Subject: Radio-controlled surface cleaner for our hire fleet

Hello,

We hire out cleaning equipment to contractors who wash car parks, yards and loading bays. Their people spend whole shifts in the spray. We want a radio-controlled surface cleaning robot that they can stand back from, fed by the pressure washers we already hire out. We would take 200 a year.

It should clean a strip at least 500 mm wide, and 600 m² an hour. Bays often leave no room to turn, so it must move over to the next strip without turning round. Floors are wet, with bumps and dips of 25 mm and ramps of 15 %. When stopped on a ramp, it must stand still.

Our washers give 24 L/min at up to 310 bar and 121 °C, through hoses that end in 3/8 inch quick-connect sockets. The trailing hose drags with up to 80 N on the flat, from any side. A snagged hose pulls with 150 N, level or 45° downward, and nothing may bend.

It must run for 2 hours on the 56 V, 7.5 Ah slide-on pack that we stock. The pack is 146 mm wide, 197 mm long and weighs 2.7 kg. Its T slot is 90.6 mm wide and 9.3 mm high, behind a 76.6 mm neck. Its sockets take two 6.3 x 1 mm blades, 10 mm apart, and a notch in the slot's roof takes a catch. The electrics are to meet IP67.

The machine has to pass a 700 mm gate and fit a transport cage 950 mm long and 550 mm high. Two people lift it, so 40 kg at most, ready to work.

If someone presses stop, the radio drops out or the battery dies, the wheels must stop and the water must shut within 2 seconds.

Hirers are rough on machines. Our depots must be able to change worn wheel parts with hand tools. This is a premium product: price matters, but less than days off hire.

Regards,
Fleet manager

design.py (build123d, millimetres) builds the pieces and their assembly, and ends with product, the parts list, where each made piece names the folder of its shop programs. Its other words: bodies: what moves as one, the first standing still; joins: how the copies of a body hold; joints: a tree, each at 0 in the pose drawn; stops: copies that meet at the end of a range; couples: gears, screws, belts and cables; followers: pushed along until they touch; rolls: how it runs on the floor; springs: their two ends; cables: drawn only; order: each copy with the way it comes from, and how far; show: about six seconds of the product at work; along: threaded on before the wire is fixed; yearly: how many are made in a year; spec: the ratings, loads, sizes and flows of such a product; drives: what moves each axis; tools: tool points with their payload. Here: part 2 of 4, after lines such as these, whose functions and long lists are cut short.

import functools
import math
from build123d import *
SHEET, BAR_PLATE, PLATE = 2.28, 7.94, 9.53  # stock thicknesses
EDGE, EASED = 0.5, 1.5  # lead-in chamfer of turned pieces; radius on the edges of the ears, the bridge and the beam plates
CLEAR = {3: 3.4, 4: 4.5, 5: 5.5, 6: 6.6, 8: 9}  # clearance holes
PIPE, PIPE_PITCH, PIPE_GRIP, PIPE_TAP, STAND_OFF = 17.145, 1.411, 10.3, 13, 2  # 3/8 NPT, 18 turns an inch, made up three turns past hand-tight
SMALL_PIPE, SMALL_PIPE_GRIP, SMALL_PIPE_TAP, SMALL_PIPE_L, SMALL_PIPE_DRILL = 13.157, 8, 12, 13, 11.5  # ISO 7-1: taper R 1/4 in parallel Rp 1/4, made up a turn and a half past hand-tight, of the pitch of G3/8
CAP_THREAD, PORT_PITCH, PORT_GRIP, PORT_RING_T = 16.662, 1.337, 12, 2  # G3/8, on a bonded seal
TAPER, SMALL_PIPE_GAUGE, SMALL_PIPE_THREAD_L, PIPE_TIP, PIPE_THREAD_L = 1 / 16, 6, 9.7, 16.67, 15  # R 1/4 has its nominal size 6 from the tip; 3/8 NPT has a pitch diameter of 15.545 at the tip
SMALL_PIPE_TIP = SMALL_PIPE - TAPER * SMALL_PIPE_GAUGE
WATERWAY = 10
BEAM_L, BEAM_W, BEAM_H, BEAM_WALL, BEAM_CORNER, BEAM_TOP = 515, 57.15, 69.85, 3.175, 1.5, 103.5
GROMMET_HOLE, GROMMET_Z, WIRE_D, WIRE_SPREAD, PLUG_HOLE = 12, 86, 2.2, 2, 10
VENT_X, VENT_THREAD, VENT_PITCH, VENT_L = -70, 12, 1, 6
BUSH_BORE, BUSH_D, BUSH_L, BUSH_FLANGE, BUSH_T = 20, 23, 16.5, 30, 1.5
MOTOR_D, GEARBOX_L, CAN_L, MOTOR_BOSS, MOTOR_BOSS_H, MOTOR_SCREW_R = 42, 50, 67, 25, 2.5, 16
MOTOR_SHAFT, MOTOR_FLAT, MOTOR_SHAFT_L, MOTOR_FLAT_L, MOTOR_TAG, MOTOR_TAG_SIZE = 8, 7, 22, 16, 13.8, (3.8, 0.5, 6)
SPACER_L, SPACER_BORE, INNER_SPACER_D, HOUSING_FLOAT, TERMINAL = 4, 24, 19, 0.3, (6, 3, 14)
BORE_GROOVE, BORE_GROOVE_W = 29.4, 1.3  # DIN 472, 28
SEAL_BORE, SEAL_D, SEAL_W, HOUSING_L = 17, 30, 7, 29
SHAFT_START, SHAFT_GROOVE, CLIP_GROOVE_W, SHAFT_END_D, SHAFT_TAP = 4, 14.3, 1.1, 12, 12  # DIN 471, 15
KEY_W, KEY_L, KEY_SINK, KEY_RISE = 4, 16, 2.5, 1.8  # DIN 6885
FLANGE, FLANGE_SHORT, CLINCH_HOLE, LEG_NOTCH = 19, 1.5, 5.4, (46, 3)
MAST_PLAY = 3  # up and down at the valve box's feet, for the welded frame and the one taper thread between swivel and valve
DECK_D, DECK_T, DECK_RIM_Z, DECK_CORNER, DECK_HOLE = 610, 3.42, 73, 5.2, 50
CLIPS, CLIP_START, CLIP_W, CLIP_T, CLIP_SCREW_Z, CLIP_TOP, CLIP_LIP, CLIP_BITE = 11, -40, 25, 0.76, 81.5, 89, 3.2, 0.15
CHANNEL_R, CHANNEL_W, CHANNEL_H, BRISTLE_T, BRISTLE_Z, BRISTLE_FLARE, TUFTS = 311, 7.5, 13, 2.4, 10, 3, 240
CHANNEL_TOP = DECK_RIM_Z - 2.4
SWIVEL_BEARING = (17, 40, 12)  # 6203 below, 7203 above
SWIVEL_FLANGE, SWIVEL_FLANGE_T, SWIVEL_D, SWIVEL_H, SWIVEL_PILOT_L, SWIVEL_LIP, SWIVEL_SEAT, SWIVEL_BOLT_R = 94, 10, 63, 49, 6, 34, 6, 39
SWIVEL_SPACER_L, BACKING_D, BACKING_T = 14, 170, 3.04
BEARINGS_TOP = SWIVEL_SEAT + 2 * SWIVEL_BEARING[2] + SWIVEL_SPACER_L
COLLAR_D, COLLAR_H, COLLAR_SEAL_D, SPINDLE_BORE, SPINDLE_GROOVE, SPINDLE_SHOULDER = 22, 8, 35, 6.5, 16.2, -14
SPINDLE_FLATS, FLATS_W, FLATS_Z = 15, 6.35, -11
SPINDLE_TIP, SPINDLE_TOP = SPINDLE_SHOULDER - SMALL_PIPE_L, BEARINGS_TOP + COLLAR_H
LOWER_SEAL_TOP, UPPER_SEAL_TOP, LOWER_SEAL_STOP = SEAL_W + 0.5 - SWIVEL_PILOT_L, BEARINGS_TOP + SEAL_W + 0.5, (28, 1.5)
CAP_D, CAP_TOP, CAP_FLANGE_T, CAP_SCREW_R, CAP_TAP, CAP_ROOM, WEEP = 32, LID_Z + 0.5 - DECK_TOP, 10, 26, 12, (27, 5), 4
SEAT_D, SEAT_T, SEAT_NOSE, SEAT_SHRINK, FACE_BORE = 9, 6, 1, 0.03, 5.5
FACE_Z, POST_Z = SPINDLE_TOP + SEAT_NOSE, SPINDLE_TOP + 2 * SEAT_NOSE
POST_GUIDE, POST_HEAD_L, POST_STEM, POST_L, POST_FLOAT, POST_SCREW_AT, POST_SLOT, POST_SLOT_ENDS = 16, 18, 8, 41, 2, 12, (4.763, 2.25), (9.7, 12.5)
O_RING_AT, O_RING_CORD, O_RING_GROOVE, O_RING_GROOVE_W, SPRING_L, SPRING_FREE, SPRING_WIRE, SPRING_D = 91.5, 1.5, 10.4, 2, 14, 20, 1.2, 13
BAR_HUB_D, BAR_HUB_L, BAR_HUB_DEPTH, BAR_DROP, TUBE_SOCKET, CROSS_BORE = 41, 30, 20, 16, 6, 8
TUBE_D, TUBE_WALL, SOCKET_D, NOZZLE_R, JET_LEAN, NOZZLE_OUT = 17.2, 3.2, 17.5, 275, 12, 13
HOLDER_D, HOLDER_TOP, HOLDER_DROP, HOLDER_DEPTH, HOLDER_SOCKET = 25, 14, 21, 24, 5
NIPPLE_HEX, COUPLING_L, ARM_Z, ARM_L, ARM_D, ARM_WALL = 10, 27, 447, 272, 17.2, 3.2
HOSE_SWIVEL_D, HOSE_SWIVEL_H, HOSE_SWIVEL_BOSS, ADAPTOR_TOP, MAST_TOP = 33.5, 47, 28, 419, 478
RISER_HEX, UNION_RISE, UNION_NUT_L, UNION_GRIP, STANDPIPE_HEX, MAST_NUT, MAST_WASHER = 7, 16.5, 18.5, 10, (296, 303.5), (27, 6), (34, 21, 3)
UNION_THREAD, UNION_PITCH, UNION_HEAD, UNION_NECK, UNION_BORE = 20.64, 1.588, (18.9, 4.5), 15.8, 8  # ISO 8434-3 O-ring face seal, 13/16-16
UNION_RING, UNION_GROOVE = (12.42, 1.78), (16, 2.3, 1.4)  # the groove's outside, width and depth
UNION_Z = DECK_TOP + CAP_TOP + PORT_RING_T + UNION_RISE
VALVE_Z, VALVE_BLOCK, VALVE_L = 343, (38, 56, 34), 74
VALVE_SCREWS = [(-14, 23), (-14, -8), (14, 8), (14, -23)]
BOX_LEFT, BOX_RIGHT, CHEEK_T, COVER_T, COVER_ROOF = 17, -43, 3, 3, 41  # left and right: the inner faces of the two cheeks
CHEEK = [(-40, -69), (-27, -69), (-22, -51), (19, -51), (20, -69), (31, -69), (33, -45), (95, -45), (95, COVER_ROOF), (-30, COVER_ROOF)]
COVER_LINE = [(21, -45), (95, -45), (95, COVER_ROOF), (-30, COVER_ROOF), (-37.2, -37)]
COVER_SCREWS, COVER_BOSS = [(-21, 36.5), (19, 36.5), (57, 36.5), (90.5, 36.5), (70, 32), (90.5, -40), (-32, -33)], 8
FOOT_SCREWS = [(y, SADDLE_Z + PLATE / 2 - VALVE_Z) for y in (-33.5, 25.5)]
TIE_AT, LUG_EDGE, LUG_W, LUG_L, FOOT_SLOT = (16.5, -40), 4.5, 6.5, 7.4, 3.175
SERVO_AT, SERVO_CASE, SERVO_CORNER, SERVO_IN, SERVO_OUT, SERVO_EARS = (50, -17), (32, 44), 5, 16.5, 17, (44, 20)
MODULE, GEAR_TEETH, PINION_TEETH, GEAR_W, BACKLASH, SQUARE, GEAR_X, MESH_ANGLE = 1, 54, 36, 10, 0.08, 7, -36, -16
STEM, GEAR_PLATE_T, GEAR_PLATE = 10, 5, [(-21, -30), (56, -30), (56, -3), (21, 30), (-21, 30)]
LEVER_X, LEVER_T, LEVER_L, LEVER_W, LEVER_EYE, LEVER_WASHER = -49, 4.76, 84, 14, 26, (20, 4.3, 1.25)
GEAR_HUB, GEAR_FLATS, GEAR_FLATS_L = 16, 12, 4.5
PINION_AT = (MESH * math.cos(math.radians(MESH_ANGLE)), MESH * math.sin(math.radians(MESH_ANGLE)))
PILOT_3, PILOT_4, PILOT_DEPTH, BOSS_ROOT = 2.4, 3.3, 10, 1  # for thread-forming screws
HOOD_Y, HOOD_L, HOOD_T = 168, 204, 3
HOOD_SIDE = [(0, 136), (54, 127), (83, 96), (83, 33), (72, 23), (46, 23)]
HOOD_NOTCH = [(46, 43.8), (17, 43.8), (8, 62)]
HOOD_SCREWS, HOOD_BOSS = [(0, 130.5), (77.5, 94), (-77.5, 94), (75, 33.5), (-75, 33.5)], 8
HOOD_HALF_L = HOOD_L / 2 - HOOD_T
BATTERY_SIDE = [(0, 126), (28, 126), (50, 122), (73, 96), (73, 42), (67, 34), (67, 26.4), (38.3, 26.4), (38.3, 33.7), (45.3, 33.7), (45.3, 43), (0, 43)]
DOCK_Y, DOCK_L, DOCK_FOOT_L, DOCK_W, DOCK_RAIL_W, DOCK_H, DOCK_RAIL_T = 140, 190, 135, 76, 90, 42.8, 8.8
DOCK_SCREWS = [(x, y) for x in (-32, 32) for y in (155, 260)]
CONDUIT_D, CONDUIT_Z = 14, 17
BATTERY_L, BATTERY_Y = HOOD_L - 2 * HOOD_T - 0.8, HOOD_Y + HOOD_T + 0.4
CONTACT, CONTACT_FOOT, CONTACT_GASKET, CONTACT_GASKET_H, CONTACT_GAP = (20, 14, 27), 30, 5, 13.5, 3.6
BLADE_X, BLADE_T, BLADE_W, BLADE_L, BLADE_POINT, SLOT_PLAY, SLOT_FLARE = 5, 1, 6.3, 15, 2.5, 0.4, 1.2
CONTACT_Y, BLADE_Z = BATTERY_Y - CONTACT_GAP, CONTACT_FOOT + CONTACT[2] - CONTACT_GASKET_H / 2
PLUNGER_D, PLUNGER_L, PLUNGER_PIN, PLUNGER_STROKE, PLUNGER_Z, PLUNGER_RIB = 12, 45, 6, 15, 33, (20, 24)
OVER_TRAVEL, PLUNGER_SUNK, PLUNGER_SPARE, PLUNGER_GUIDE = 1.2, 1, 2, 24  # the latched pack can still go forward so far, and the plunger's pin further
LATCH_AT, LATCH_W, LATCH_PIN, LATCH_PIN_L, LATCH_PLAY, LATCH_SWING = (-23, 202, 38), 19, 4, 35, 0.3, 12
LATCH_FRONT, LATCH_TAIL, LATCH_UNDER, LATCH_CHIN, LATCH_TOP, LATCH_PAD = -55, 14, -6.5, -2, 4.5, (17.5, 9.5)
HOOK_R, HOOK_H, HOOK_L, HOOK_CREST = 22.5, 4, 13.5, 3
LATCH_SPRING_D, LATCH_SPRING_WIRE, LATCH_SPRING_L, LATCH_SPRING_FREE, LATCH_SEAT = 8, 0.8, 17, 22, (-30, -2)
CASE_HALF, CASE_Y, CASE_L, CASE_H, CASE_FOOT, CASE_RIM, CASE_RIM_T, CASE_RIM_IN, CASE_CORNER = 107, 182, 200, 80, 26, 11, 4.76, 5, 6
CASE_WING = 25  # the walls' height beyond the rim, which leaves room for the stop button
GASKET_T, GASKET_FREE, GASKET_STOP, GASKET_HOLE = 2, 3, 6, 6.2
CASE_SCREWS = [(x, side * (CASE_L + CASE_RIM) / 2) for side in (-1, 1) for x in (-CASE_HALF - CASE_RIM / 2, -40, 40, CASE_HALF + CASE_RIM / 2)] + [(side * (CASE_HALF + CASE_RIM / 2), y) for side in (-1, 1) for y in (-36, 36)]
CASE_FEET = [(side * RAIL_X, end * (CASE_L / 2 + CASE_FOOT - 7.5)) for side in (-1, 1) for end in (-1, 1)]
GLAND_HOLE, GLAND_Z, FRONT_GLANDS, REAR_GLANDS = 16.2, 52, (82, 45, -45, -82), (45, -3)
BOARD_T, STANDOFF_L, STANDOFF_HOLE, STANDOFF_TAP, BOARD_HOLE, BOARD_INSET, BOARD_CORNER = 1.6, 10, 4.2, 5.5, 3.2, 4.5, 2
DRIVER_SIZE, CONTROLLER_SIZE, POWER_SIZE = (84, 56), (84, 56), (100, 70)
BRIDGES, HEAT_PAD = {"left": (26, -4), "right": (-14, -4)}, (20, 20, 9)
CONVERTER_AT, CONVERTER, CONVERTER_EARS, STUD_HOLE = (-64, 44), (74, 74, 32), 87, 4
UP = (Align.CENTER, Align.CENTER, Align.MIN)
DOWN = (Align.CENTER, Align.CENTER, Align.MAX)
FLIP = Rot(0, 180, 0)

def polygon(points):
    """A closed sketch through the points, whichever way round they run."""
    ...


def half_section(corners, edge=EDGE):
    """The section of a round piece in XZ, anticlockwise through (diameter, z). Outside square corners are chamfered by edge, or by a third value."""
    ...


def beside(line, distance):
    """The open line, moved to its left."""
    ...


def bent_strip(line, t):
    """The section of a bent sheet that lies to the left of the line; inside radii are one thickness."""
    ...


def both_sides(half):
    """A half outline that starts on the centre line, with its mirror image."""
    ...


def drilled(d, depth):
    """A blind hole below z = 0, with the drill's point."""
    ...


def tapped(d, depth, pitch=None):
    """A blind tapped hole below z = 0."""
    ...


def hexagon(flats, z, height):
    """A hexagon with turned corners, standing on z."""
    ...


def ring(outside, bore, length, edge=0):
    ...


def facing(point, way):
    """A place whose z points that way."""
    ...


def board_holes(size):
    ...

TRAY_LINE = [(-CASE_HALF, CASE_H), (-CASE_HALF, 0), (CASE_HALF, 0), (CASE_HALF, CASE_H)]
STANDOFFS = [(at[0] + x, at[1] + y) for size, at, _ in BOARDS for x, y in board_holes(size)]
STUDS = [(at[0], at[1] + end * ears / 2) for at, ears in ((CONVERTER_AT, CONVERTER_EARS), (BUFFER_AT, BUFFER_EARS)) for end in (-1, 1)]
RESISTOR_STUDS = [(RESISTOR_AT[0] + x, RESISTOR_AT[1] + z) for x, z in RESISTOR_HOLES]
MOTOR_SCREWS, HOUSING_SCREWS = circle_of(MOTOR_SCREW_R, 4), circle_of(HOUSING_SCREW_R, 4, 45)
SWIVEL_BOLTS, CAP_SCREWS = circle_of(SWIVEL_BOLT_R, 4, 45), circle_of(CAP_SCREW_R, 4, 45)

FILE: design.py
def make_swivel_housing():
    """A lip seal in its pilot keeps the deck's spray and grit from the bearings."""
    seat, pilot, (stop, stop_t) = SWIVEL_BEARING[1], DECK_HOLE - 0.4, LOWER_SEAL_STOP
    with BuildPart() as housing:
        revolve(half_section([(SEAL_D, -SWIVEL_PILOT_L), (pilot, -SWIVEL_PILOT_L), (pilot, 0), (SWIVEL_FLANGE, 0), (SWIVEL_FLANGE, SWIVEL_FLANGE_T), (SWIVEL_D, SWIVEL_FLANGE_T),
                              (SWIVEL_D, SWIVEL_H), (seat, SWIVEL_H), (seat, SWIVEL_SEAT), (SWIVEL_LIP, SWIVEL_SEAT, 0), (SWIVEL_LIP, LOWER_SEAL_TOP + stop_t),
                              (stop, LOWER_SEAL_TOP + stop_t, 0), (stop, LOWER_SEAL_TOP, 0), (SEAL_D, LOWER_SEAL_TOP)]), Axis.Z)
        with Locations(*SWIVEL_BOLTS):
            Hole(CLEAR[6] / 2)
        with Locations(*[(x, y, SWIVEL_H) for x, y in CAP_SCREWS]):
            add(tapped(5, CAP_TAP), mode=Mode.SUBTRACT)
    return housing.part


def make_swivel_spacer():
    with BuildPart() as spacer:
        add(ring(SWIVEL_BEARING[1] - 0.2, SWIVEL_LIP, SWIVEL_SPACER_L, EDGE))
    return spacer.part


def make_spindle_spacer():
    with BuildPart() as spacer:
        add(ring(COLLAR_D, SWIVEL_BEARING[0] + 0.1, SWIVEL_SPACER_L, 0.3))
    return spacer.part


CAP_ROOF, GUIDE_END, SPRING_SEAT = UPPER_SEAL_TOP + CAP_ROOM[1], POST_Z + POST_HEAD_L + POST_FLOAT, POST_Z + POST_HEAD_L + SPRING_L
WEEP_Z, SPRING_POCKET = UPPER_SEAL_TOP + WEEP / 2 - 0.5, SPRING_D + 0.5


def make_swivel_cap():
    """Its spigot bears on the upper bearing, and holds a lip seal that is the floor of the leak chamber: the weep holes leave at that floor.
    The seal post floats in its bore, kept from turning by a screw. With the mast and its riser off, the cap comes away under the bridge."""
    spigot, flange = SWIVEL_BEARING[1] - 0.05, SWIVEL_H + CAP_FLANGE_T
    with BuildPart() as cap:
        revolve(half_section([(COLLAR_SEAL_D, BEARINGS_TOP, 0.3), (spigot, BEARINGS_TOP), (spigot, SWIVEL_H), (SWIVEL_D, SWIVEL_H), (SWIVEL_D, flange), (CAP_D, flange), (CAP_D, CAP_TOP),
                              (POST_STEM, CAP_TOP, 0), (POST_STEM, SPRING_SEAT, 0), (SPRING_POCKET, SPRING_SEAT), (SPRING_POCKET, GUIDE_END, 0), (POST_GUIDE, GUIDE_END), (POST_GUIDE, CAP_ROOF),
                              (CAP_ROOM[0], CAP_ROOF), (CAP_ROOM[0], UPPER_SEAL_TOP, 0), (COLLAR_SEAL_D, UPPER_SEAL_TOP)]), Axis.Z)
        with Locations((0, 0, O_RING_AT)):
            Cylinder(O_RING_GROOVE / 2, O_RING_GROOVE_W, mode=Mode.SUBTRACT)
        with Locations((0, 0, CAP_TOP)):
            add(tapped(CAP_THREAD, PIPE_TAP, PORT_PITCH), mode=Mode.SUBTRACT)
        with Locations(*CAP_SCREWS):
            Hole(CLEAR[5] / 2)
        with Locations(facing((0, 0, WEEP_Z), (1, 0, 0))):
            Hole(WEEP / 2)
        with Locations(facing((0, 0, POST_Z + POST_SCREW_AT), (0, -1, 0))):
            Cylinder(4 / 2, CAP_D, align=UP, mode=Mode.SUBTRACT)
    return cap.part


def make_seal_post():
    """Carries the seal's fixed face. Its 8 mm stem balances the 5.5 x 9 face to 0.67: at 310 bar the faces bear about 6 MPa, at 0.57 m/s.
    Each carbide ring is shrunk into its seat, reamed H7, and lapped there. The steel grips it with 60 MPa or more even at 121 C: twice the water's pressure,
    and 1.6 kN of friction against the 0.4 kN that water behind the ring would leave."""
    head, stem = POST_GUIDE - 0.1, POST_STEM - 0.04
    with BuildPart() as post:
        revolve(half_section([(SEAT_D, 0, 0.3), (head, 0), (head, POST_HEAD_L), (stem, POST_HEAD_L), (stem, POST_L, 0.7), (FACE_BORE, POST_L, 0), (FACE_BORE, SEAT_T, 0), (SEAT_D, SEAT_T)]), Axis.Z)
        with BuildSketch(Plane.XZ.offset(head / 2 - POST_SLOT[1])):  # for the screw's tip
            with Locations((0, sum(POST_SLOT_ENDS) / 2)):
                SlotCenterToCenter(POST_SLOT_ENDS[1] - POST_SLOT_ENDS[0], POST_SLOT[0], rotation=90)
        extrude(amount=POST_SLOT[1], mode=Mode.SUBTRACT)
    return post.part


def make_spindle():
    """At 310 bar the water thrusts it down with 1.6 kN, which its collar passes to the 7203: 10,000 hours at 1,500 rpm.
    Its tip is the cone of R 1/4, which wedges in the hub and centres it. A 15 mm spanner holds it from under the deck."""
    seat = SWIVEL_BEARING[0]
    with BuildPart() as spindle:
        revolve(half_section([(SPINDLE_BORE, SPINDLE_TIP, 0), (SMALL_PIPE_TIP, SPINDLE_TIP, 1), (SMALL_PIPE_TIP + TAPER * SMALL_PIPE_L, SPINDLE_SHOULDER), (seat, SPINDLE_SHOULDER), (seat, BEARINGS_TOP),
                              (COLLAR_D, BEARINGS_TOP, 0.3), (COLLAR_D, SPINDLE_TOP, 1), (SEAT_D, SPINDLE_TOP, 0.3), (SEAT_D, SPINDLE_TOP - SEAT_T), (SPINDLE_BORE, SPINDLE_TOP - SEAT_T, 0)]), Axis.Z)
        with Locations((0, 0, SWIVEL_SEAT - CLIP_GROOVE_W)):
            add(ring(seat + 1, SPINDLE_GROOVE, CLIP_GROOVE_W), mode=Mode.SUBTRACT)
        with Locations(*[(0, side * (SPINDLE_FLATS + seat) / 2, FLATS_Z) for side in (1, -1)]):
            Box(seat, seat, FLATS_W, mode=Mode.SUBTRACT)
    return spindle.part


def make_seal_spring():
    with BuildPart() as spring:
        add(ring(SPRING_D, SPRING_D - 2 * SPRING_WIRE, SPRING_L))
    return spring.part


TUBE_START = BAR_HUB_D / 2 - TUBE_SOCKET
TUBE_L = NOZZLE_R - HOLDER_D / 2 + HOLDER_SOCKET - TUBE_START


def make_bar_hub():
    """Its top, z = 0, screws on to the spindle's taper thread; the jets turn it the way that tightens it."""
    with BuildPart() as hub:
        revolve(half_section([(0, -BAR_HUB_L), (BAR_HUB_D, -BAR_HUB_L, 1), (BAR_HUB_D, 0, 1), (0, 0)]), Axis.Z)
        Cylinder(SMALL_PIPE / 2, SMALL_PIPE_TAP, align=DOWN, mode=Mode.SUBTRACT)
        add(drilled(SMALL_PIPE_DRILL, BAR_HUB_DEPTH), mode=Mode.SUBTRACT)
        with Locations(*[facing((side * BAR_HUB_D / 2, 0, -BAR_DROP), (side, 0, 0)) for side in (1, -1)]):
            add(drilled(SOCKET_D, TUBE_SOCKET), mode=Mode.SUBTRACT)
            Hole(CROSS_BORE / 2)
    return hub.part


def make_spray_tube():
    """3/8 schedule 80 pipe, along x."""
    with BuildPart() as tube:
        with BuildSketch(Plane.YZ):
            Circle(TUBE_D / 2)
            Circle(TUBE_D / 2 - TUBE_WALL, mode=Mode.SUBTRACT)
        extrude(amount=TUBE_L)
    return tube.part


def make_nozzle_holder():
    """Drawn about the tube's axis. The nozzle's taper thread lets its fan be turned in line with the bar; its tip runs 53 above the floor.
    The weld jig holds both holders by their threads at the jets' lean, and their tops are ground off until the bar balances."""
    with BuildPart() as holder:
        revolve(half_section([(0, -HOLDER_DROP), (HOLDER_D, -HOLDER_DROP, 1), (HOLDER_D, HOLDER_TOP, 1), (0, HOLDER_TOP)]), Axis.Z)
        with Locations(facing((0, 0, -HOLDER_DROP), (0, 0, -1))):
            Cylinder(SMALL_PIPE / 2, SMALL_PIPE_TAP, align=DOWN, mode=Mode.SUBTRACT)
            add(drilled(SMALL_PIPE_DRILL, HOLDER_DEPTH), mode=Mode.SUBTRACT)
        with Locations(facing((-HOLDER_D / 2, 0, 0), (-1, 0, 0))):
            add(drilled(SOCKET_D, HOLDER_SOCKET), mode=Mode.SUBTRACT)
    return holder.part


def make_hose_arm():
    """3/8 schedule 80 pipe. Both ends are trued and threaded 3/8 NPT: the crests rise to the nominal size, and the roots go on rising."""
    end = [(ARM_D - 2 * ARM_WALL, 0, 0), (PIPE_TIP, 0, 1), (PIPE, (PIPE - PIPE_TIP) / TAPER, 0), (PIPE, PIPE_THREAD_L, 0), (ARM_D, PIPE_THREAD_L, 0)]
    with BuildPart() as pipe:
        revolve(half_section([*end, *[(d, ARM_L - z, edge) for d, z, edge in end[::-1]]]), Axis.Z)
    return pipe.part


# ---------------------------------------------------------------- valve box

SERVO_SCREWS = [(SERVO_AT[0] + a * SERVO_EARS[0] / 2, SERVO_AT[1] + b * SERVO_EARS[1] / 2) for a in (-1, 1) for b in (-1, 1)]


def valve_cheek():
    with BuildPart(mode=Mode.PRIVATE) as cheek:
        with BuildSketch() as face:
            add(polygon(CHEEK))
            fillet(face.vertices(), 2)
            with Locations(*FOOT_SCREWS):  # the feet follow the height that the mast comes to
                SlotCenterToCenter(2 * MAST_PLAY, FOOT_SLOT, rotation=90, mode=Mode.SUBTRACT)
        extrude(amount=CHEEK_T)
        with Locations(*COVER_SCREWS, TIE_AT):
            Hole(CLEAR[3] / 2)
    return cheek.part


def make_right_cheek():
    with BuildPart() as cheek:
        add(valve_cheek())
        Hole(GEAR_HUB / 2 + 1)  # for the valve gear's hub
    return cheek.part


def make_left_cheek():
    """Carries the valve and the servo."""
    with BuildPart() as cheek:
        add(valve_cheek())
        with BuildSketch():
            with Locations(SERVO_AT):
                RectangleRounded(SERVO_CASE[0] + 0.4, SERVO_CASE[1] + 0.4, SERVO_CORNER)
        extrude(amount=CHEEK_T, mode=Mode.SUBTRACT)
        with Locations(*VALVE_SCREWS):
            Hole(CLEAR[4] / 2)
        with Locations(*SERVO_SCREWS):
            Hole(CLEAR[3] / 2)
    return cheek.part


def make_gear_plate():
    """Screwed to the valve, it guides both shafts close to their gears, so that the teeth's 440 N doesn't twist the cheek"""
    with BuildPart() as plate:
        with BuildSketch() as face:
            add(polygon(GEAR_PLATE))
            fillet(face.vertices(), 5)
        extrude(amount=GEAR_PLATE_T)
        with Locations((0, 0), PINION_AT):
            Hole(STEM / 2 + 0.075)
        with Locations(*VALVE_SCREWS):
            Hole(CLEAR[4] / 2)
    return plate.part


def blended(section):
    """The section with its hollow corners rounded, so that the bosses run into their wall."""
    with BuildSketch(mode=Mode.PRIVATE) as closed:
        add(section)
        offset(amount=BOSS_ROOT)
        offset(amount=-BOSS_ROOT)
    return closed.sketch


def make_valve_cover():
    """It stands clear of the valve and pipe, which run at up to 121 C. Its floor keeps fingers from the gears."""
    width = BOX_LEFT - BOX_RIGHT
    with BuildPart() as cover:
        with BuildSketch() as section:
            add(polygon([*COVER_LINE, *beside(COVER_LINE, COVER_T)[::-1]]))
            fillet([section.vertices().sort_by_distance(corner)[0] for corner in COVER_LINE[1:-1]], 2)
            with Locations(*COVER_SCREWS):
                Circle(COVER_BOSS / 2)
            with Locations(COVER_SCREWS[4]):  # web from the low boss up to the roof
                Rectangle(COVER_BOSS, COVER_BOSS - 1, align=(Align.CENTER, Align.MIN))
        extrude(blended(section.sketch), width)
        with Locations(*[(x, y, z) for x, y in COVER_SCREWS for z in (0, width)]):
            Hole(PILOT_3 / 2, PILOT_DEPTH)
        with Locations(facing((0, COVER_ROOF, -BOX_RIGHT), (0, 1, 0))):
            Hole(PIPE / 2 + 3, 2 * COVER_T)
    return cover.part


def spur_gear(teeth):
    """Involute teeth, 20 degrees, on a broached square."""
    pitch, angle = MODULE * teeth / 2, math.radians(20)
    base, root, tip = pitch * math.cos(angle), pitch - 1.25 * MODULE, pitch + MODULE

    def flank(radius, side):
        roll = math.acos(min(base / radius, 1))
        half = (math.pi * MODULE / 2 - BACKLASH) / (2 * pitch) + math.tan(angle) - angle - math.tan(roll) + roll
        return (radius * math.cos(half), side * radius * math.sin(half))
    with BuildSketch(mode=Mode.PRIVATE) as tooth:
        with BuildLine():
            for side in (-1, 1):
                ThreePointArc(*[flank(r, side) for r in (root, pitch, tip)])
            Line(flank(tip, -1), flank(tip, 1))
            Polyline(flank(root, -1), (root - MODULE, 0), flank(root, 1))
        make_face()
    with BuildPart(mode=Mode.PRIVATE) as gear:
        with BuildSketch():
            Circle(root)
            with PolarLocations(0, teeth):
                add(tooth.sketch)
            Rectangle(SQUARE, SQUARE, mode=Mode.SUBTRACT)
        extrude(amount=GEAR_W)
    return gear.part


GEAR_HUB_L = GEAR_X - LEVER_X + GEAR_FLATS_L


def make_valve_gear():
    """Its hub passes through the right cheek, and takes the hand lever on two flats"""
    with BuildPart() as gear:
        add(spur_gear(GEAR_TEETH))
        Cylinder(GEAR_HUB / 2, GEAR_HUB_L, align=DOWN)
        with Locations(*[(0, side * (GEAR_FLATS + GEAR_HUB) / 2, LEVER_X - GEAR_X) for side in (1, -1)]):
            Box(GEAR_HUB, GEAR_HUB, GEAR_FLATS_L, align=DOWN, mode=Mode.SUBTRACT)
        Box(SQUARE, SQUARE, GEAR_HUB_L, align=DOWN, mode=Mode.SUBTRACT)
    return gear.part


def make_valve_lever():
    """Shuts the valve by hand, with about 130 N, if the servo is dead. It stands in line with the mast when the valve is open, under the hose arm"""
    with BuildPart() as lever:
        with BuildSketch() as face:
            SlotCenterPoint((LEVER_L / 2 - LEVER_W / 4, 0), (0, 0), LEVER_W)
            Circle(LEVER_EYE / 2)
            fillet(face.vertices().filter_by(lambda v: 0 < v.X < LEVER_EYE / 2 and abs(v.Y) > 1), LEVER_W / 2)
        extrude(amount=LEVER_T)
        with BuildSketch():
            Circle(GEAR_HUB / 2 + 0.1)
            Rectangle(2 * GEAR_HUB, GEAR_FLATS + 0.2, mode=Mode.INTERSECT)
        extrude(amount=LEVER_T, mode=Mode.SUBTRACT)
    return lever.part


def make_servo_pinion():
    with BuildPart() as pinion:
        add(spur_gear(PINION_TEETH))
    return pinion.part


# ---------------------------------------------------------------- battery hood and dock

def make_hood_half():
    """Five ribs hug the battery and take the end plate's screws."""
    line = [*HOOD_SIDE[::-1], *[(-x, z) for x, z in HOOD_SIDE[1:]]]
    with BuildPart() as hood:
        with BuildSketch() as section:
            add(polygon([*line, *beside(line, HOOD_T)[::-1]]))
            with Locations(*HOOD_SCREWS):
                Circle(HOOD_BOSS / 2)
        extrude(blended(section.sketch), HOOD_HALF_L)
        chamfer(hood.faces().sort_by(Axis.Z)[0].outer_wire().edges().filter_by(GeomType.LINE).filter_by(lambda e: e.length > 30), 0.4)
        with Locations(*[(x, y, HOOD_HALF_L) for x, y in HOOD_SCREWS]):
            Hole(PILOT_3 / 2, PILOT_DEPTH)
    return hood.part


def make_hood_end():
    """Its notch passes over the dock's rail and blades."""
    with BuildPart() as end:
        extrude(polygon(both_sides([*HOOD_SIDE, *HOOD_NOTCH])), HOOD_T)
        with Locations(*HOOD_SCREWS):
            Hole(CLEAR[3] / 2)
    return end.part


LATCH_SPRING_Z = LATCH_AT[2] + LATCH_SEAT[1] - LATCH_SPRING_L
LATCH_FLOOR = Vector(LATCH_FRONT, LATCH_CHIN).rotate(Axis.Z, LATCH_SWING).Y


def make_latch():
    """A rocker. The battery rides over the hook's ramp; the hook's face is an arc about the pin, so that the pack's pull can't open it and its tip needs no more room than its root.
    A thumb on the pad frees it with about 18 N"""
    pad, hook = LATCH_TOP + LATCH_PAD[1], LATCH_TOP + HOOK_H
    with BuildPart() as latch:
        with BuildSketch() as side:
            add(polygon([(-HOOK_R, LATCH_TOP), (HOOK_L - HOOK_R, LATCH_TOP), (HOOK_CREST - HOOK_R, hook), (-HOOK_R, hook)]))
            Circle(HOOK_R, mode=Mode.INTERSECT)
            add(polygon([(LATCH_FRONT, LATCH_CHIN), (0, LATCH_UNDER), (LATCH_TAIL, LATCH_UNDER), (LATCH_TAIL, 0), (0, LATCH_TOP),
                         (LATCH_FRONT + LATCH_PAD[0], LATCH_TOP), (LATCH_FRONT + LATCH_PAD[0], pad), (LATCH_FRONT, pad)]))
            fillet(side.vertices().group_by(Axis.Y)[-1], 2)
            Circle(LATCH_PIN / 2 + 0.15, mode=Mode.SUBTRACT)
        extrude(amount=LATCH_W)
        with Locations(facing((*LATCH_SEAT, LATCH_W / 2), (0, -1, 0))):
            Cylinder(LATCH_SPRING_D / 2 + 0.4, LATCH_SPRING_L, align=UP, mode=Mode.SUBTRACT)
    return latch.part


def make_latch_spring():
    with BuildPart() as spring:
        add(ring(LATCH_SPRING_D, LATCH_SPRING_D - 2 * LATCH_SPRING_WIRE, LATCH_SPRING_L))
    return spring.part


def make_dock():
    """The battery slides forward onto its T rail, past the place where the latch takes it. A plunger in the rail's tail holds it back on the hook, and throws it off the blades when it is freed.
    The lead leaves by the bore in its nose, which is then potted. The latch's slot drains forward."""
    front, ledge, back = DOCK_Y - LATCH_AT[1], LATCH_TAIL - 6, LATCH_TAIL + 2
    slot = polygon([(front, LATCH_FLOOR), (ledge, LATCH_FLOOR), (ledge, LATCH_UNDER), (back, LATCH_UNDER), (back, DOCK_H), (front, DOCK_H)])
    with BuildPart() as dock:
        Box(DOCK_W, DOCK_FOOT_L, DOCK_H, align=(Align.CENTER, Align.MIN, Align.MIN))
        with Locations((0, 0, DOCK_H)):
            Box(DOCK_RAIL_W, DOCK_L, DOCK_RAIL_T, align=(Align.CENTER, Align.MIN, Align.MAX))
            Box(PLUNGER_RIB[0], DOCK_L, DOCK_H - PLUNGER_RIB[1], align=(Align.CENTER, Align.MIN, Align.MAX))
        chamfer(dock.faces().sort_by(Axis.Y)[-1].edges(), 1.5)
        with Locations(facing((0, DOCK_L, PLUNGER_Z), (0, 1, 0))):
            Hole(PLUNGER_D / 2 + 0.15, PLUNGER_L + 1)
        with Locations(facing((0, 0, CONDUIT_Z), (0, -1, 0))):
            add(drilled(CONDUIT_D + 1, CONTACT_Y - DOCK_Y), mode=Mode.SUBTRACT)
        with Locations((0, CONTACT_Y - CONTACT[1] / 2 - DOCK_Y, DOCK_H)):
            Box(CONTACT[0] + 0.4, CONTACT[1] + 0.4, DOCK_H - CONTACT_FOOT, align=DOWN, mode=Mode.SUBTRACT)
            Box(CONDUIT_D, CONTACT[1] - 2, DOCK_H - CONDUIT_Z, align=DOWN, mode=Mode.SUBTRACT)
        extrude(Pos(LATCH_AT[0], LATCH_AT[1] - DOCK_Y, LATCH_AT[2]) * (Plane.YZ * slot), LATCH_W / 2 + LATCH_PLAY, both=True, mode=Mode.SUBTRACT)
        with Locations((LATCH_AT[0], LATCH_AT[1] + LATCH_SEAT[0] - DOCK_Y, LATCH_SPRING_Z)):
            Cylinder(LATCH_SPRING_D / 2 + 0.4, LATCH_SPRING_L, align=UP, mode=Mode.SUBTRACT)
            with Locations(facing((0, 0, 1), (-1, 0, 0))):  # drain
                Cylinder(1.5, DOCK_W, align=UP, mode=Mode.SUBTRACT)
        with Locations(facing((0, LATCH_AT[1] - DOCK_Y, LATCH_AT[2]), (1, 0, 0))):
            Hole(LATCH_PIN / 2)
        with Locations(*[(x, y - DOCK_Y) for x, y in DOCK_SCREWS]):
            Hole(PILOT_4 / 2, 2 * PILOT_DEPTH)
    return dock.part


def make_contact_gasket():
    """Closed-cell EPDM foam. The latched pack squeezes it by 28%, which seals round each blade by itself"""
    with BuildPart() as gasket:
        with BuildSketch():
            RectangleRounded(CONTACT[0], CONTACT_GASKET_H, 1)
            with GridLocations(2 * BLADE_X, 0, 2, 1):
                Rectangle(BLADE_T + 2.6, BLADE_W + 0.4, mode=Mode.SUBTRACT)
        extrude(amount=CONTACT_GASKET)
    return gasket.part


# ---------------------------------------------------------------- electronics box and boards

def make_case_tray():
    with BuildPart() as tray:
        extrude(Plane.XZ * bent_strip(TRAY_LINE, SHEET), CASE_L / 2 + CASE_FOOT, both=True)
        with Locations(*[(0, end * (CASE_L / 2 + CASE_RIM + CASE_FOOT / 2), CASE_WING) for end in (1, -1)]):
            Box(3 * CASE_HALF, CASE_FOOT, CASE_H, align=UP, mode=Mode.SUBTRACT)
        for spots, d in ((CASE_FEET, CLEAR[5]), (STANDOFFS, STANDOFF_HOLE), (STUDS, STUD_HOLE)):
            with Locations(*spots):
                Hole(d / 2)
    return tray.part


def case_wall(glands, studs=()):
    with BuildPart(mode=Mode.PRIVATE) as wall:
        with BuildSketch() as face:
            with Locations((0, SHEET)):
                Rectangle(2 * (CASE_HALF - SHEET), CASE_H - SHEET, align=(Align.CENTER, Align.MIN))
            fillet(face.vertices().group_by(Axis.Y)[0], SHEET)
            with Locations(*[(x, GLAND_Z) for x in glands]):
                Circle(GLAND_HOLE / 2, mode=Mode.SUBTRACT)
            for at in studs:
                with Locations(at):
                    Circle(3 / 2, mode=Mode.SUBTRACT)
        extrude(amount=SHEET)
    return wall.part


def make_case_front():
    with BuildPart() as wall:
        add(case_wall(FRONT_GLANDS))
    return wall.part


def make_case_back():
    with BuildPart() as wall:
        add(case_wall(REAR_GLANDS, RESISTOR_STUDS))
    return wall.part


def case_top(hole, opened):
    with BuildSketch(mode=Mode.PRIVATE) as plan:
        RectangleRounded(2 * (CASE_HALF + CASE_RIM), CASE_L + 2 * CASE_RIM, CASE_CORNER)
        if opened:
            RectangleRounded(2 * (CASE_HALF - CASE_RIM_IN), CASE_L - 2 * CASE_RIM_IN, CASE_CORNER / 2, mode=Mode.SUBTRACT)
        with Locations(*CASE_SCREWS):
            Circle(hole / 2, mode=Mode.SUBTRACT)
    return plan.sketch


def make_case_rim():
    with BuildPart() as rim:
        extrude(case_top(4, True), CASE_RIM_T)
    return rim.part


def make_case_gasket():
    """EPDM foam; the lid squeezes it by a third, down to the spacers on its screws."""
    with BuildPart() as gasket:
        extrude(case_top(GASKET_HOLE, True), GASKET_FREE)
    return gasket.part


def make_case_lid():
    with BuildPart() as lid:
        extrude(case_top(CLEAR[4], False), SHEET)
    return lid.part


def bare_board(size):
    with BuildSketch(mode=Mode.PRIVATE) as plan:
        RectangleRounded(*size, BOARD_CORNER)
        with Locations(*board_holes(size)):
            Circle(BOARD_HOLE / 2, mode=Mode.SUBTRACT)
    return plan.sketch


def make_driver_board():
    """Two H bridges and two stop relays, for the two motors of one beam."""
    with BuildPart() as board:
        extrude(bare_board(DRIVER_SIZE), BOARD_T)
    return board.part


def make_controller_board():
    """Mixes the receiver's channels into four wheel commands and the valve's pulse; it carries the tilt sensor."""
    with BuildPart() as board:
        extrude(bare_board(CONTROLLER_SIZE), BOARD_T)
    return board.part


def make_power_board():
    """Fuses, brake chopper and the 24 V outlets."""
    with BuildPart() as board:
        extrude(bare_board(POWER_SIZE), BOARD_T)
    return board.part


# ---------------------------------------------------------------- standard parts

CAP_HEADS = {4: (7, 3), 5: (8.5, 4), 6: (10, 5), 8: (13, 6)}  # head, key
BUTTON_HEADS = {3: (5.7, 1.65, 2), 4: (7.6, 2.2, 2.5), 5: (9.5, 2.75, 3), 6: (10.5, 3.3, 4)}  # head, height, key
LOCK_NUTS = {3: (5.5, 2.4, 4), 4: (7, 3.2, 5), 5: (8, 4.7, 6.2), 6: (10, 5.2, 7)}  # flats, hexagon's height, height


@functools.cache
def cap_screw(d, length):
    head, key = CAP_HEADS[d]
    with BuildPart() as screw:
        revolve(half_section([(0, -length), (d, -length), (d, 0), (head, 0, 0), (head, d), (0, d)], 0.1 * d), Axis.Z)
        with BuildSketch(Plane.XY.offset(d)):
            RegularPolygon(key / 2, 6, major_radius=False)
        extrude(amount=-0.55 * d, mode=Mode.SUBTRACT)
    return screw.part


@functools.cache
def button_screw(d, length):
    head, height, key = BUTTON_HEADS[d]
    with BuildPart() as screw:
        with BuildSketch(Plane.XZ):
            with BuildLine():
                Polyline((0.65 * key, height), (0, height), (0, -length), (0.38 * d, -length), (d / 2, 0.12 * d - length), (d / 2, 0), (head / 2, 0), (head / 2, 0.15 * height))
                RadiusArc((head / 2, 0.15 * height), (0.65 * key, height), -0.6 * head)
            make_face()
        revolve(axis=Axis.Z)
        with BuildSketch(Plane.XY.offset(height)):
            RegularPolygon(key / 2, 6, major_radius=False)
        extrude(amount=-0.6 * height, mode=Mode.SUBTRACT)
    return screw.part


def set_screw(d, length):
    with BuildPart() as screw:
        revolve(half_section([(0, -length), (d, -length), (d, 0, 0), (0, 0)], 0.12 * d), Axis.Z)
        with BuildSketch():
            RegularPolygon(d / 4, 6, major_radius=False)
        extrude(amount=-0.4 * d, mode=Mode.SUBTRACT)
    return screw.part


@functools.cache
def lock_nut(d):
    flats, low, height = LOCK_NUTS[d]
    with BuildPart() as nut:
        add(hexagon(flats, 0, low))
        revolve(half_section([(0, low), (0.94 * flats, low, 0), (0.94 * flats, height), (0, height)]), Axis.Z)
        Hole(d / 2)
    return nut.part

def make_clinch_nut():
    with BuildPart() as nut:
        revolve(half_section([(4, -0.9), (CLINCH_HOLE, -0.9), (CLINCH_HOLE, 0), (7.9, 0), (7.9, 2), (4, 2)], 0), Axis.Z)
    return nut.part


def make_standoff():
    with BuildPart() as standoff:
        Cylinder(STANDOFF_HOLE / 2, STANDOFF_L, align=UP)
        with Locations((0, 0, STANDOFF_L)):
            Hole(3 / 2, STANDOFF_TAP)
    return standoff.part


def make_heat_pad():
    """Squeezed by a seventh between a bridge's vias and the box's floor."""
    with BuildPart() as pad:
        Box(*HEAT_PAD, align=UP)
    return pad.part


def clinch_stud(d, length):
    with BuildPart() as stud:
        Cylinder(d / 2, length, align=UP)
    return stud.part


def make_cheek_tie():
    with BuildPart() as tie:
        add(hexagon(5.5, 0, BOX_LEFT - BOX_RIGHT))
        with Locations((0, 0, 0), (0, 0, BOX_LEFT - BOX_RIGHT)):
            Hole(3 / 2, 10)
    return tie.part


def bearing_rings(size):
    """Inner and outer ring of a sealed ball bearing."""
    bore, outside, width = size
    race = bore + 0.32 * (outside - bore)
    return ring(race, bore, width, 0.3), ring(outside, race + 0.5, width, 0.3)


def shaft_circlip(groove, width):
    """DIN 471, 1 thick, as it sits in its groove."""
    r, lug, gap = groove / 2, 3.6, 3.3
    with BuildPart() as clip:
        with BuildSketch():
            with Locations((0, 0.2 * width)):
                Circle(r + 0.8 * width)
            Rectangle(3 * gap, r + lug, align=(Align.CENTER, Align.MAX))
            Circle(r + lug, mode=Mode.INTERSECT)
            Circle(r, mode=Mode.SUBTRACT)
            Rectangle(gap, 2 * r, align=(Align.CENTER, Align.MAX), mode=Mode.SUBTRACT)
            with Locations((-gap, -r - 1.2), (gap, -r - 1.2)):
                Circle(0.85, mode=Mode.SUBTRACT)
        extrude(amount=1)
    return clip.part


def make_bore_circlip():
    """DIN 472, 28 x 1.2."""
    r, width, lug, gap = BORE_GROOVE / 2, 2.9, 4.4, 5.4
    with BuildPart() as clip:
        with BuildSketch():
            Circle(r)
            with Locations((0, -0.2 * width)):
                Circle(r - 0.8 * width, mode=Mode.SUBTRACT)
            with Locations((0, -r)):
                Rectangle(gap + 8, 2 * lug + 1)
            Circle(r, mode=Mode.INTERSECT)
            Rectangle(gap, 2 * r, align=(Align.CENTER, Align.MAX), mode=Mode.SUBTRACT)
            with Locations((-gap / 2 - 2, lug - r - 1.2), (gap / 2 + 2, lug - r - 1.2)):
                Circle(1, mode=Mode.SUBTRACT)
        extrude(amount=1.2)
    return clip.part


def lip_seal(bore, outside):
    """The air side lies on z = 0."""
    r, h, w = bore / 2, (outside - bore) / 2, SEAL_W
    case = [(0.93, 0), (1, 0.1), (1, 0.9), (0.93, 1), (0.76, 1), (0.72, 0.95), (0.72, 0.28)]
    lip = [(0.3, 0.28), (0.25, 0.42), (0.4, 0.6), (0.4, 0.8), (0.3, 0.95), (0.23, 0.95), (0, 0.72), (0.205, 0.28), (0.22, 0)]
    with BuildPart() as seal:
        revolve(Plane.XZ * polygon([*[(r + a * h, b * w) for a, b in case], *[(r + a * w, b * w) for a, b in lip]]), Axis.Z)
    return seal.part


def make_key():
    with BuildPart() as key:
        with BuildSketch():
            SlotOverall(KEY_L, KEY_W)
        extrude(amount=KEY_W)
        chamfer(key.edges().group_by(Axis.Z)[0] + key.edges().group_by(Axis.Z)[-1], 0.2)
    return key.part


def make_pivot_bush():
    with BuildPart() as bush:
        revolve(half_section([(BUSH_BORE, BUSH_T - BUSH_L, 0), (BUSH_D, BUSH_T - BUSH_L), (BUSH_D, 0), (BUSH_FLANGE, 0, 0), (BUSH_FLANGE, BUSH_T, 0.3), (BUSH_BORE, BUSH_T, 0.4)]), Axis.Z)
    return bush.part


def snap_in(hole, inside):
    """A rubber body with a flange on the beam's wall, z = 0, and a barb behind it."""
    with BuildPart(mode=Mode.PRIVATE) as body:
        revolve(half_section([(0, -BEAM_WALL - inside), (hole - 0.4, -BEAM_WALL - inside), (hole + 1.2, -BEAM_WALL), (hole, -BEAM_WALL), (hole, 0), (hole + 4, 0, 0), (hole + 4, 2), (0, 2)], 0.7), Axis.Z)
    return body.part


def make_grommet():
    """Each wire has a bore of its own, which grips it all round."""
    with BuildPart() as grommet:
        add(snap_in(GROMMET_HOLE, 4))
        Hole(9 / 2, 2)
        with GridLocations(2 * WIRE_SPREAD, 2 * WIRE_SPREAD, 2, 2):
            Hole(WIRE_D / 2)
    return grommet.part


def make_beam_plug():
    with BuildPart() as plug:
        add(snap_in(PLUG_HOLE, 2))
        with Locations((0, 0, -BEAM_WALL - 2)):
            Hole(PLUG_HOLE / 2 - 2, BEAM_WALL + 2)
    return plug.part


def make_motor_terminal():
    """Its mouth lies on z = 0, and its rolled edges pinch the tag."""
    with BuildPart() as terminal:
        Box(*TERMINAL, align=UP)
        fillet(terminal.edges().filter_by(Axis.Z), 1)
        Box(MOTOR_TAG_SIZE[0], MOTOR_TAG_SIZE[1] - 0.06, MOTOR_TAG_SIZE[2], align=UP, mode=Mode.SUBTRACT)
    return terminal.part


def make_gland():
    """M16 x 1.5; it seats on the wall at z = 0."""
    with BuildPart() as gland:
        revolve(half_section([(0, -8), (16, -8), (16, 15), (18, 15, 0), (18, 23, 3), (0, 23)], 0.7), Axis.Z)
        add(hexagon(19, 0, 5.5))
        add(hexagon(19, 6.5, 8.5))
        Hole(10 / 2)
    return gland.part


def panel_nut(flats, d, height):
    with BuildPart() as nut:
        add(hexagon(flats, 0, height))
        Hole(d / 2)
    return nut.part


def o_ring(bore, cord):
    with BuildPart() as seal:
        Torus((bore + cord) / 2, cord / 2)
    return seal.part


def make_beam_vent():
    """It seats on the wall at z = 0 with a gasket of its own; the membrane lies under its cap."""
    with BuildPart() as vent:
        revolve(half_section([(0, -VENT_L), (VENT_THREAD, -VENT_L), (VENT_THREAD, 0), (15, 0, 0), (15, 7, 1), (0, 7)]), Axis.Z)
        add(hexagon(16, 0, 3.5))
        with Locations((0, 0, 5.5)):
            Cylinder(3, VENT_L + 5.5, align=DOWN, mode=Mode.SUBTRACT)
        with Locations((0, 0, 4.7)):
            with PolarLocations(0, 3):
                Box(20, 2, 1, mode=Mode.SUBTRACT)
    return vent.part


def make_cable_tie():
    """Closed round the conduit, its tail cut off."""
    with BuildPart() as tie:
        with BuildSketch():
            Circle(CONDUIT_D / 2 + 1)
            with Locations((-CONDUIT_D / 2 - 2, 0)):
                Rectangle(4, 4.5)
            Circle(CONDUIT_D / 2, mode=Mode.SUBTRACT)
        extrude(amount=1.25, both=True)
    return tie.part


# ---------------------------------------------------------------- bought units

def make_gearbox():
    with BuildPart() as box:
        revolve(half_section([(0, -GEARBOX_L), (MOTOR_D, -GEARBOX_L), (MOTOR_D, 0), (MOTOR_BOSS, 0), (MOTOR_BOSS, MOTOR_BOSS_H, 0), (0, MOTOR_BOSS_H)], 0.4), Axis.Z)
        with Locations(*MOTOR_SCREWS):
            Hole(4 / 2, 8)
        Hole(MOTOR_SHAFT / 2 + 0.1, 8.2)
    return box.part


def make_motor():
    end = -GEARBOX_L - CAN_L
    with BuildPart() as motor:
        revolve(half_section([(0, end - 2), (13, end - 2), (13, end), (MOTOR_D - 0.2, end, 1.2), (MOTOR_D - 0.2, -GEARBOX_L, 0), (0, -GEARBOX_L)]), Axis.Z)
        with Locations((0, MOTOR_TAG, end), (0, -MOTOR_TAG, end)):
            Box(*MOTOR_TAG_SIZE, align=DOWN)  # tags
    return motor.part


def make_motor_shaft():
    with BuildPart() as shaft:
        revolve(half_section([(0, -8), (MOTOR_SHAFT, -8), (MOTOR_SHAFT, MOTOR_SHAFT_L), (0, MOTOR_SHAFT_L)], 0.4), Axis.Z)
        with Locations((MOTOR_FLAT, 0, MOTOR_SHAFT_L)):
            Box(MOTOR_SHAFT, MOTOR_SHAFT, MOTOR_FLAT_L, align=DOWN, mode=Mode.SUBTRACT)
    return shaft.part


BRISTLE_R = CHANNEL_R - CLIP_LIP - BRISTLE_T / 2 - 0.3


def make_brush_channel():
    with BuildPart() as channel:
        with BuildSketch(Plane.XZ):
            with Locations((CHANNEL_R - CHANNEL_W / 2, -CHANNEL_H / 2)):
                RectangleRounded(CHANNEL_W, CHANNEL_H, 1.6)
            with Locations((BRISTLE_R, -CHANNEL_H)):
                Rectangle(BRISTLE_T, CHANNEL_H, mode=Mode.SUBTRACT)
            with Locations((CHANNEL_R + 0.6, -CHANNEL_H / 2)):  # the crimp that holds the bristles
                Circle(1.3, mode=Mode.SUBTRACT)
        revolve(axis=Axis.Z)
    return channel.part


def make_bristles():
    inner, outer, root, tips = BRISTLE_R - BRISTLE_T / 2, BRISTLE_R + BRISTLE_T / 2, -CHANNEL_H - 2, BRISTLE_Z - CHANNEL_TOP
    with BuildPart() as brush:
        revolve(Plane.XZ * polygon([(inner, -CHANNEL_H / 2), (outer, -CHANNEL_H / 2), (outer, root), (outer + BRISTLE_FLARE, tips), (inner + BRISTLE_FLARE, tips), (inner, root)]), Axis.Z)
        with Locations((0, 0, root - 1)):
            with PolarLocations(BRISTLE_R, TUFTS):
                Box(20, 0.8, CHANNEL_TOP, align=DOWN, mode=Mode.SUBTRACT)
    return brush.part


def make_seal_seat():
    """Its lapped face lies on z = 0."""
    back, outside = -SEAT_NOSE - SEAT_T, SEAT_D + SEAT_SHRINK
    with BuildPart() as seat:
        revolve(half_section([(FACE_BORE, back), (outside, back, 0.6), (outside, 0), (FACE_BORE, 0)], 0), Axis.Z)
    return seat.part


def make_nozzle():
    """The holder's mouth lies at z = 0."""
    with BuildPart() as nozzle:
        revolve(half_section([(0, -NOZZLE_OUT), (11, -NOZZLE_OUT), (11, -STAND_OFF - 1), (SMALL_PIPE, -STAND_OFF - 1, 0), (SMALL_PIPE, SMALL_PIPE_GRIP, 0.8), (0, SMALL_PIPE_GRIP)]), Axis.Z)
        add(hexagon(14, -STAND_OFF - 8, 8))
        Hole(1.1 / 2)
        with Locations((0, 0, 4 - NOZZLE_OUT)):
            Cylinder(3, NOZZLE_OUT + SMALL_PIPE_GRIP, align=UP, mode=Mode.SUBTRACT)
        with Locations((0, 0, -NOZZLE_OUT)):
            Box(24, 2, 3, mode=Mode.SUBTRACT)  # the fan's slot
    return nozzle.part


def nipple(flats, hexagon_h, d, end):
    """The hexagon stands on z = 0."""
    with BuildPart() as fitting:
        revolve(half_section([(0, -end), (d, -end), (d, hexagon_h + end), (0, hexagon_h + end)], 0.8), Axis.Z)
        add(hexagon(flats, 0, hexagon_h))
        Hole(WATERWAY / 2)
    return fitting.part


def make_coupling():
    with BuildPart() as coupling:
        Cylinder(21 / 2, COUPLING_L, align=UP)
        add(hexagon(24, COUPLING_L - 9, 9))
        with Locations(Pos(0, 0, COUPLING_L), FLIP):
            CounterBoreHole(WATERWAY / 2, PIPE / 2, PIPE_TAP)
    return coupling.part


STANDPIPE_TOP = VALVE_Z - VALVE_L / 2 + PIPE_GRIP - UNION_Z
ADAPTOR_L = ADAPTOR_TOP - VALVE_Z - VALVE_L / 2


def make_riser_nipple():
    """Its hexagon stands on z = 0. The union's nut is captive under its flat head, which is drawn as one piece with it"""
    head, neck = UNION_HEAD[0], UNION_RISE - UNION_HEAD[1]
    with BuildPart() as riser:
        revolve(half_section([(0, -PORT_GRIP), (CAP_THREAD, -PORT_GRIP, 0.8), (CAP_THREAD, 1), (UNION_NECK, 1), (UNION_NECK, neck), (head, neck), (head, UNION_RISE, 0.3), (0, UNION_RISE)], 0), Axis.Z)
        add(hexagon(22, 0, RISER_HEX))
        Hole(UNION_BORE / 2)
    return riser.part


def make_bulkhead_nipple():
    """Its sealing face lies on z = 0, and its long thread carries the two lock nuts. The flat union lets the valve be turned square to the bridge, and the whole mast be lifted off."""
    (groove, groove_w, groove_depth), (low, high) = UNION_GROOVE, [z - UNION_Z for z in STANDPIPE_HEX]
    with BuildPart() as pipe:
        revolve(half_section([(0, 0), (UNION_THREAD, 0), (UNION_THREAD, low + 1, 0), (PIPE, low + 1), (PIPE, STANDPIPE_TOP), (0, STANDPIPE_TOP)], 0.8), Axis.Z)
        add(hexagon(24, low, high - low))
        add(ring(groove, groove - 2 * groove_w, groove_depth), mode=Mode.SUBTRACT)
        Hole(UNION_BORE / 2)
    return pipe.part


def make_union_nut():
    """Its mouth is at the top."""
    with BuildPart() as nut:
        revolve(half_section([(0, 0), (23.8, 0), (23.8, UNION_NUT_L), (0, UNION_NUT_L)]), Axis.Z)
        add(hexagon(24, 0, 7))
        with Locations((0, 0, UNION_NUT_L)):
            CounterBoreHole(UNION_NECK / 2 + 0.05, UNION_THREAD / 2, UNION_GRIP + UNION_HEAD[1])
    return nut.part


def make_adaptor():
    """3/8 NPT male below z = 0, female at the top."""
    with BuildPart() as adaptor:
        revolve(half_section([(0, -PIPE_GRIP), (PIPE, -PIPE_GRIP), (PIPE, 8), (20.5, 8), (20.5, ADAPTOR_L), (0, ADAPTOR_L)]), Axis.Z)
        add(hexagon(24, 17, 7.5))
        with Locations((0, 0, ADAPTOR_L)):
            CounterBoreHole(WATERWAY / 2, PIPE / 2, PIPE_TAP)
    return adaptor.part


STEM_D = 18


def make_hose_swivel_stem():
    """Drawn about the arm's axis."""
    foot, half, top = ADAPTOR_TOP - ARM_Z, HOSE_SWIVEL_H / 2, MAST_TOP - ARM_Z
    with BuildPart() as stem:
        revolve(half_section([(0, foot - PIPE_GRIP), (PIPE, foot - PIPE_GRIP), (PIPE, foot + STAND_OFF), (STEM_D, foot + STAND_OFF, 0), (STEM_D, -half - 1.2), (22, -half - 1.2, 0), (22, -half - 0.1, 0), (STEM_D, -half - 0.1),
                              (STEM_D, half + 0.1), (22, half + 0.1, 0), (22, half + 2, 0), (0, half + 2)]), Axis.Z)
        add(hexagon(14, half + 2, top - half - 2))
        with Locations(Rot(0, 0, 30) * facing((14 / 2, 0, (half + 2 + top) / 2), (1, 0, 0))):  # the top nut's locking screw
            add(ring(4.5, 2, 4, 0.4))
        with Locations((0, 0, WATERWAY / 2 + 1)):
            Cylinder(WATERWAY / 2, 2 * HOSE_SWIVEL_H, align=DOWN, mode=Mode.SUBTRACT)
        with Locations(facing((0, 0, 0), (0, 1, 0))):
            Hole(4)
    return stem.part


def make_hose_swivel_body():
    with BuildPart() as body:
        with Locations((0, 0, -HOSE_SWIVEL_H / 2)):
            add(ring(HOSE_SWIVEL_D, STEM_D + 0.1, HOSE_SWIVEL_H, 1))
        with Locations(facing((0, HOSE_SWIVEL_BOSS, 0), (0, 1, 0))):
            Cylinder(29 / 2, HOSE_SWIVEL_BOSS - STEM_D / 2 - 1, align=DOWN)
            CounterBoreHole(WATERWAY / 2, PIPE / 2, PIPE_TAP, HOSE_SWIVEL_BOSS)
        Cylinder(STEM_D / 2 + 3, WATERWAY + 1, mode=Mode.SUBTRACT)  # the gallery round the stem
    return body.part


PLUG_L = 50


def make_inlet_plug():
    """3/8 inch male quick-connect, on a 3/8 NPT socket."""
    with BuildPart() as plug:
        revolve(half_section([(0, 0), (20, 0), (20, 24), (16, 26), (16, 34), (14.2, 35), (14.2, 37), (11.8, 38), (11.8, 40), (14.2, 41), (14.2, 43), (12.6, 44), (12.6, PLUG_L), (0, PLUG_L)]), Axis.Z)
        add(hexagon(22, 10, 11))
        Hole(8 / 2)
        Cylinder(PIPE / 2, PIPE_TAP, align=UP, mode=Mode.SUBTRACT)
    return plug.part


BALL_D, SQUARE_TAP = 20, 8


def output_stub(start):
    """A shaft from z = start down to the square that carries a gear."""
    with BuildPart(mode=Mode.PRIVATE) as stub:
        with Locations((0, 0, GEAR_X + GEAR_W)):
            Cylinder(STEM / 2, start - GEAR_X - GEAR_W, align=UP)
            Box(SQUARE - 0.05, SQUARE - 0.05, GEAR_W - 0.3, align=DOWN)
        with Locations((0, 0, GEAR_X)):
            Hole(4 / 2, SQUARE_TAP + 1)
    return stub.part


def ball_on_stem(play, start):
    """A ball with a flat foot, on a stem that runs to z = start."""
    r, neck = BALL_D / 2 + play, STEM / 2 + play
    z = math.sqrt(r * r - neck * neck)
    with BuildPart(mode=Mode.PRIVATE) as ball:
        with BuildSketch(Plane.XZ):
            with BuildLine():
                ThreePointArc((neck, -z), (r, 0), (neck, z))
                Polyline((neck, z), (0, z), (0, start), (neck, start), (neck, -z))
            make_face()
        revolve(axis=Axis.Z)
    return ball.part


def make_valve_body():
    """The water runs along y, the stem along -z."""
    with BuildPart() as body:
        Box(*VALVE_BLOCK)
        chamfer(body.edges().filter_by(Axis.Y), 1)
        with Locations(Rot(90, 0, 0) * Rot(0, 0, 30)):
            add(hexagon(24, -VALVE_L / 2, VALVE_L))
        add(ball_on_stem(0.05, -VALVE_BLOCK[2]), mode=Mode.SUBTRACT)
        with Locations(*[facing((0, end * VALVE_L / 2, 0), (0, end, 0)) for end in (1, -1)]):
            CounterBoreHole(WATERWAY / 2 - 0.25, PIPE / 2, PIPE_TAP, VALVE_L / 2)
        with Locations(*[(x, y, side * VALVE_BLOCK[2] / 2) for x, y in VALVE_SCREWS for side in (1, -1)]):
            Hole(4 / 2, 9)
    return body.part


def make_valve_ball():
    """Drawn shut."""
    with BuildPart() as ball:
        add(ball_on_stem(0, -BALL_D), rotation=(0, 0, 90))
        add(output_stub(-BALL_D))
        with Locations(facing((0, 0, 0), (1, 0, 0))):
            Hole(WATERWAY / 2 - 0.25)
    return ball.part


CHEEK_OUT = BOX_LEFT + CHEEK_T


def make_servo_case():
    with BuildPart() as case:
        with BuildSketch(Plane.XY.offset(-SERVO_IN)):
            with Locations(SERVO_AT):
                RectangleRounded(*SERVO_CASE, SERVO_CORNER)
        extrude(amount=SERVO_IN + CHEEK_OUT + SERVO_OUT)
        chamfer(case.faces().sort_by(Axis.Z)[-1].edges(), 0.8)
        with BuildSketch(Plane.XY.offset(CHEEK_OUT + SERVO_OUT - 3)):  # the end cap's seam
            with Locations(SERVO_AT):
                Rectangle(*SERVO_CASE)
                RectangleRounded(SERVO_CASE[0] - 1, SERVO_CASE[1] - 1, SERVO_CORNER - 0.5, mode=Mode.SUBTRACT)
        extrude(amount=0.5, mode=Mode.SUBTRACT)
        with BuildSketch(Plane.XY.offset(CHEEK_OUT)):  # ears
            with Locations(*[(SERVO_AT[0], SERVO_AT[1] + side * SERVO_EARS[1] / 2) for side in (-1, 1)]):
                SlotCenterToCenter(SERVO_EARS[0], 10)
        extrude(amount=3)
        for side in (-1, 1):  # ribs beside each screw
            rib = polygon([(SERVO_AT[0] + side * x, CHEEK_OUT + z) for x, z in ((15, 2), (23, 2), (23, 3), (15, 14))])
            for y in {y + shift for _, y in SERVO_SCREWS for shift in (-4, 4)}:
                extrude(Plane.XZ.offset(-y) * rib, 0.6, both=True)
        with Locations(*SERVO_SCREWS):
            Hole(CLEAR[3] / 2)
        with Locations((*PINION_AT, -SERVO_IN)):
            Hole(STEM / 2 + 0.1, 6.2)
    return case.part


def make_servo_output():
    with BuildPart() as output:
        add(output_stub(6 - SERVO_IN))
    return output.part


def make_battery():
    """Its T slot opens forward and ends behind the dock's rail. The blades' two sprung sockets are flared, so that they centre the pack, and closed but for their mouths"""
    slot_end, socket = DOCK_Y + DOCK_L + OVER_TRAVEL - BATTERY_Y, (BLADE_T + 0.1, BLADE_W + 2 * SLOT_PLAY)
    catch = LATCH_AT[1] - math.sqrt(HOOK_R ** 2 - (BATTERY_SIDE[-1][1] - LATCH_AT[2]) ** 2)
    with BuildPart() as battery:
        extrude(Plane.XZ * polygon(both_sides(BATTERY_SIDE)), BATTERY_L, dir=(0, 1, 0))
        with Locations((0, slot_end, BATTERY_SIDE[7][1])):
            Box(DOCK_RAIL_W + 4, BATTERY_L - slot_end, DOCK_H / 2, align=(Align.CENTER, Align.MIN, Align.MIN))
        for side in (1, -1):
            with Locations((side * BLADE_X, 0, BLADE_Z)):
                Box(socket[0], BLADE_L, socket[1], align=(Align.CENTER, Align.MIN, Align.CENTER), mode=Mode.SUBTRACT)
            loft([Pos(side * BLADE_X, y, BLADE_Z) * (Plane.XZ * polygon([(a * (socket[0] / 2 + flare), b * (socket[1] / 2 + flare)) for a, b in ((-1, -1), (1, -1), (1, 1), (-1, 1))]))
                  for y, flare in ((0, SLOT_FLARE), (BLADE_POINT, 0))], mode=Mode.SUBTRACT)
        with Locations((LATCH_AT[0], catch - BATTERY_Y, DOCK_H)):  # the latch's notch
            Box(LATCH_W + 3, HOOK_L + 4, HOOK_H + 1, align=(Align.CENTER, Align.MIN, Align.MIN), mode=Mode.SUBTRACT)
    return battery.part


def make_contact_block():
    """It stands on z = 0, its face on y = 0."""
    with BuildPart() as block:
        Box(*CONTACT, align=(Align.CENTER, Align.MAX, Align.MIN))
        with GridLocations(2 * BLADE_X, 0, 2, 1):
            add(make_contact_blade(), mode=Mode.SUBTRACT)
    return block.part
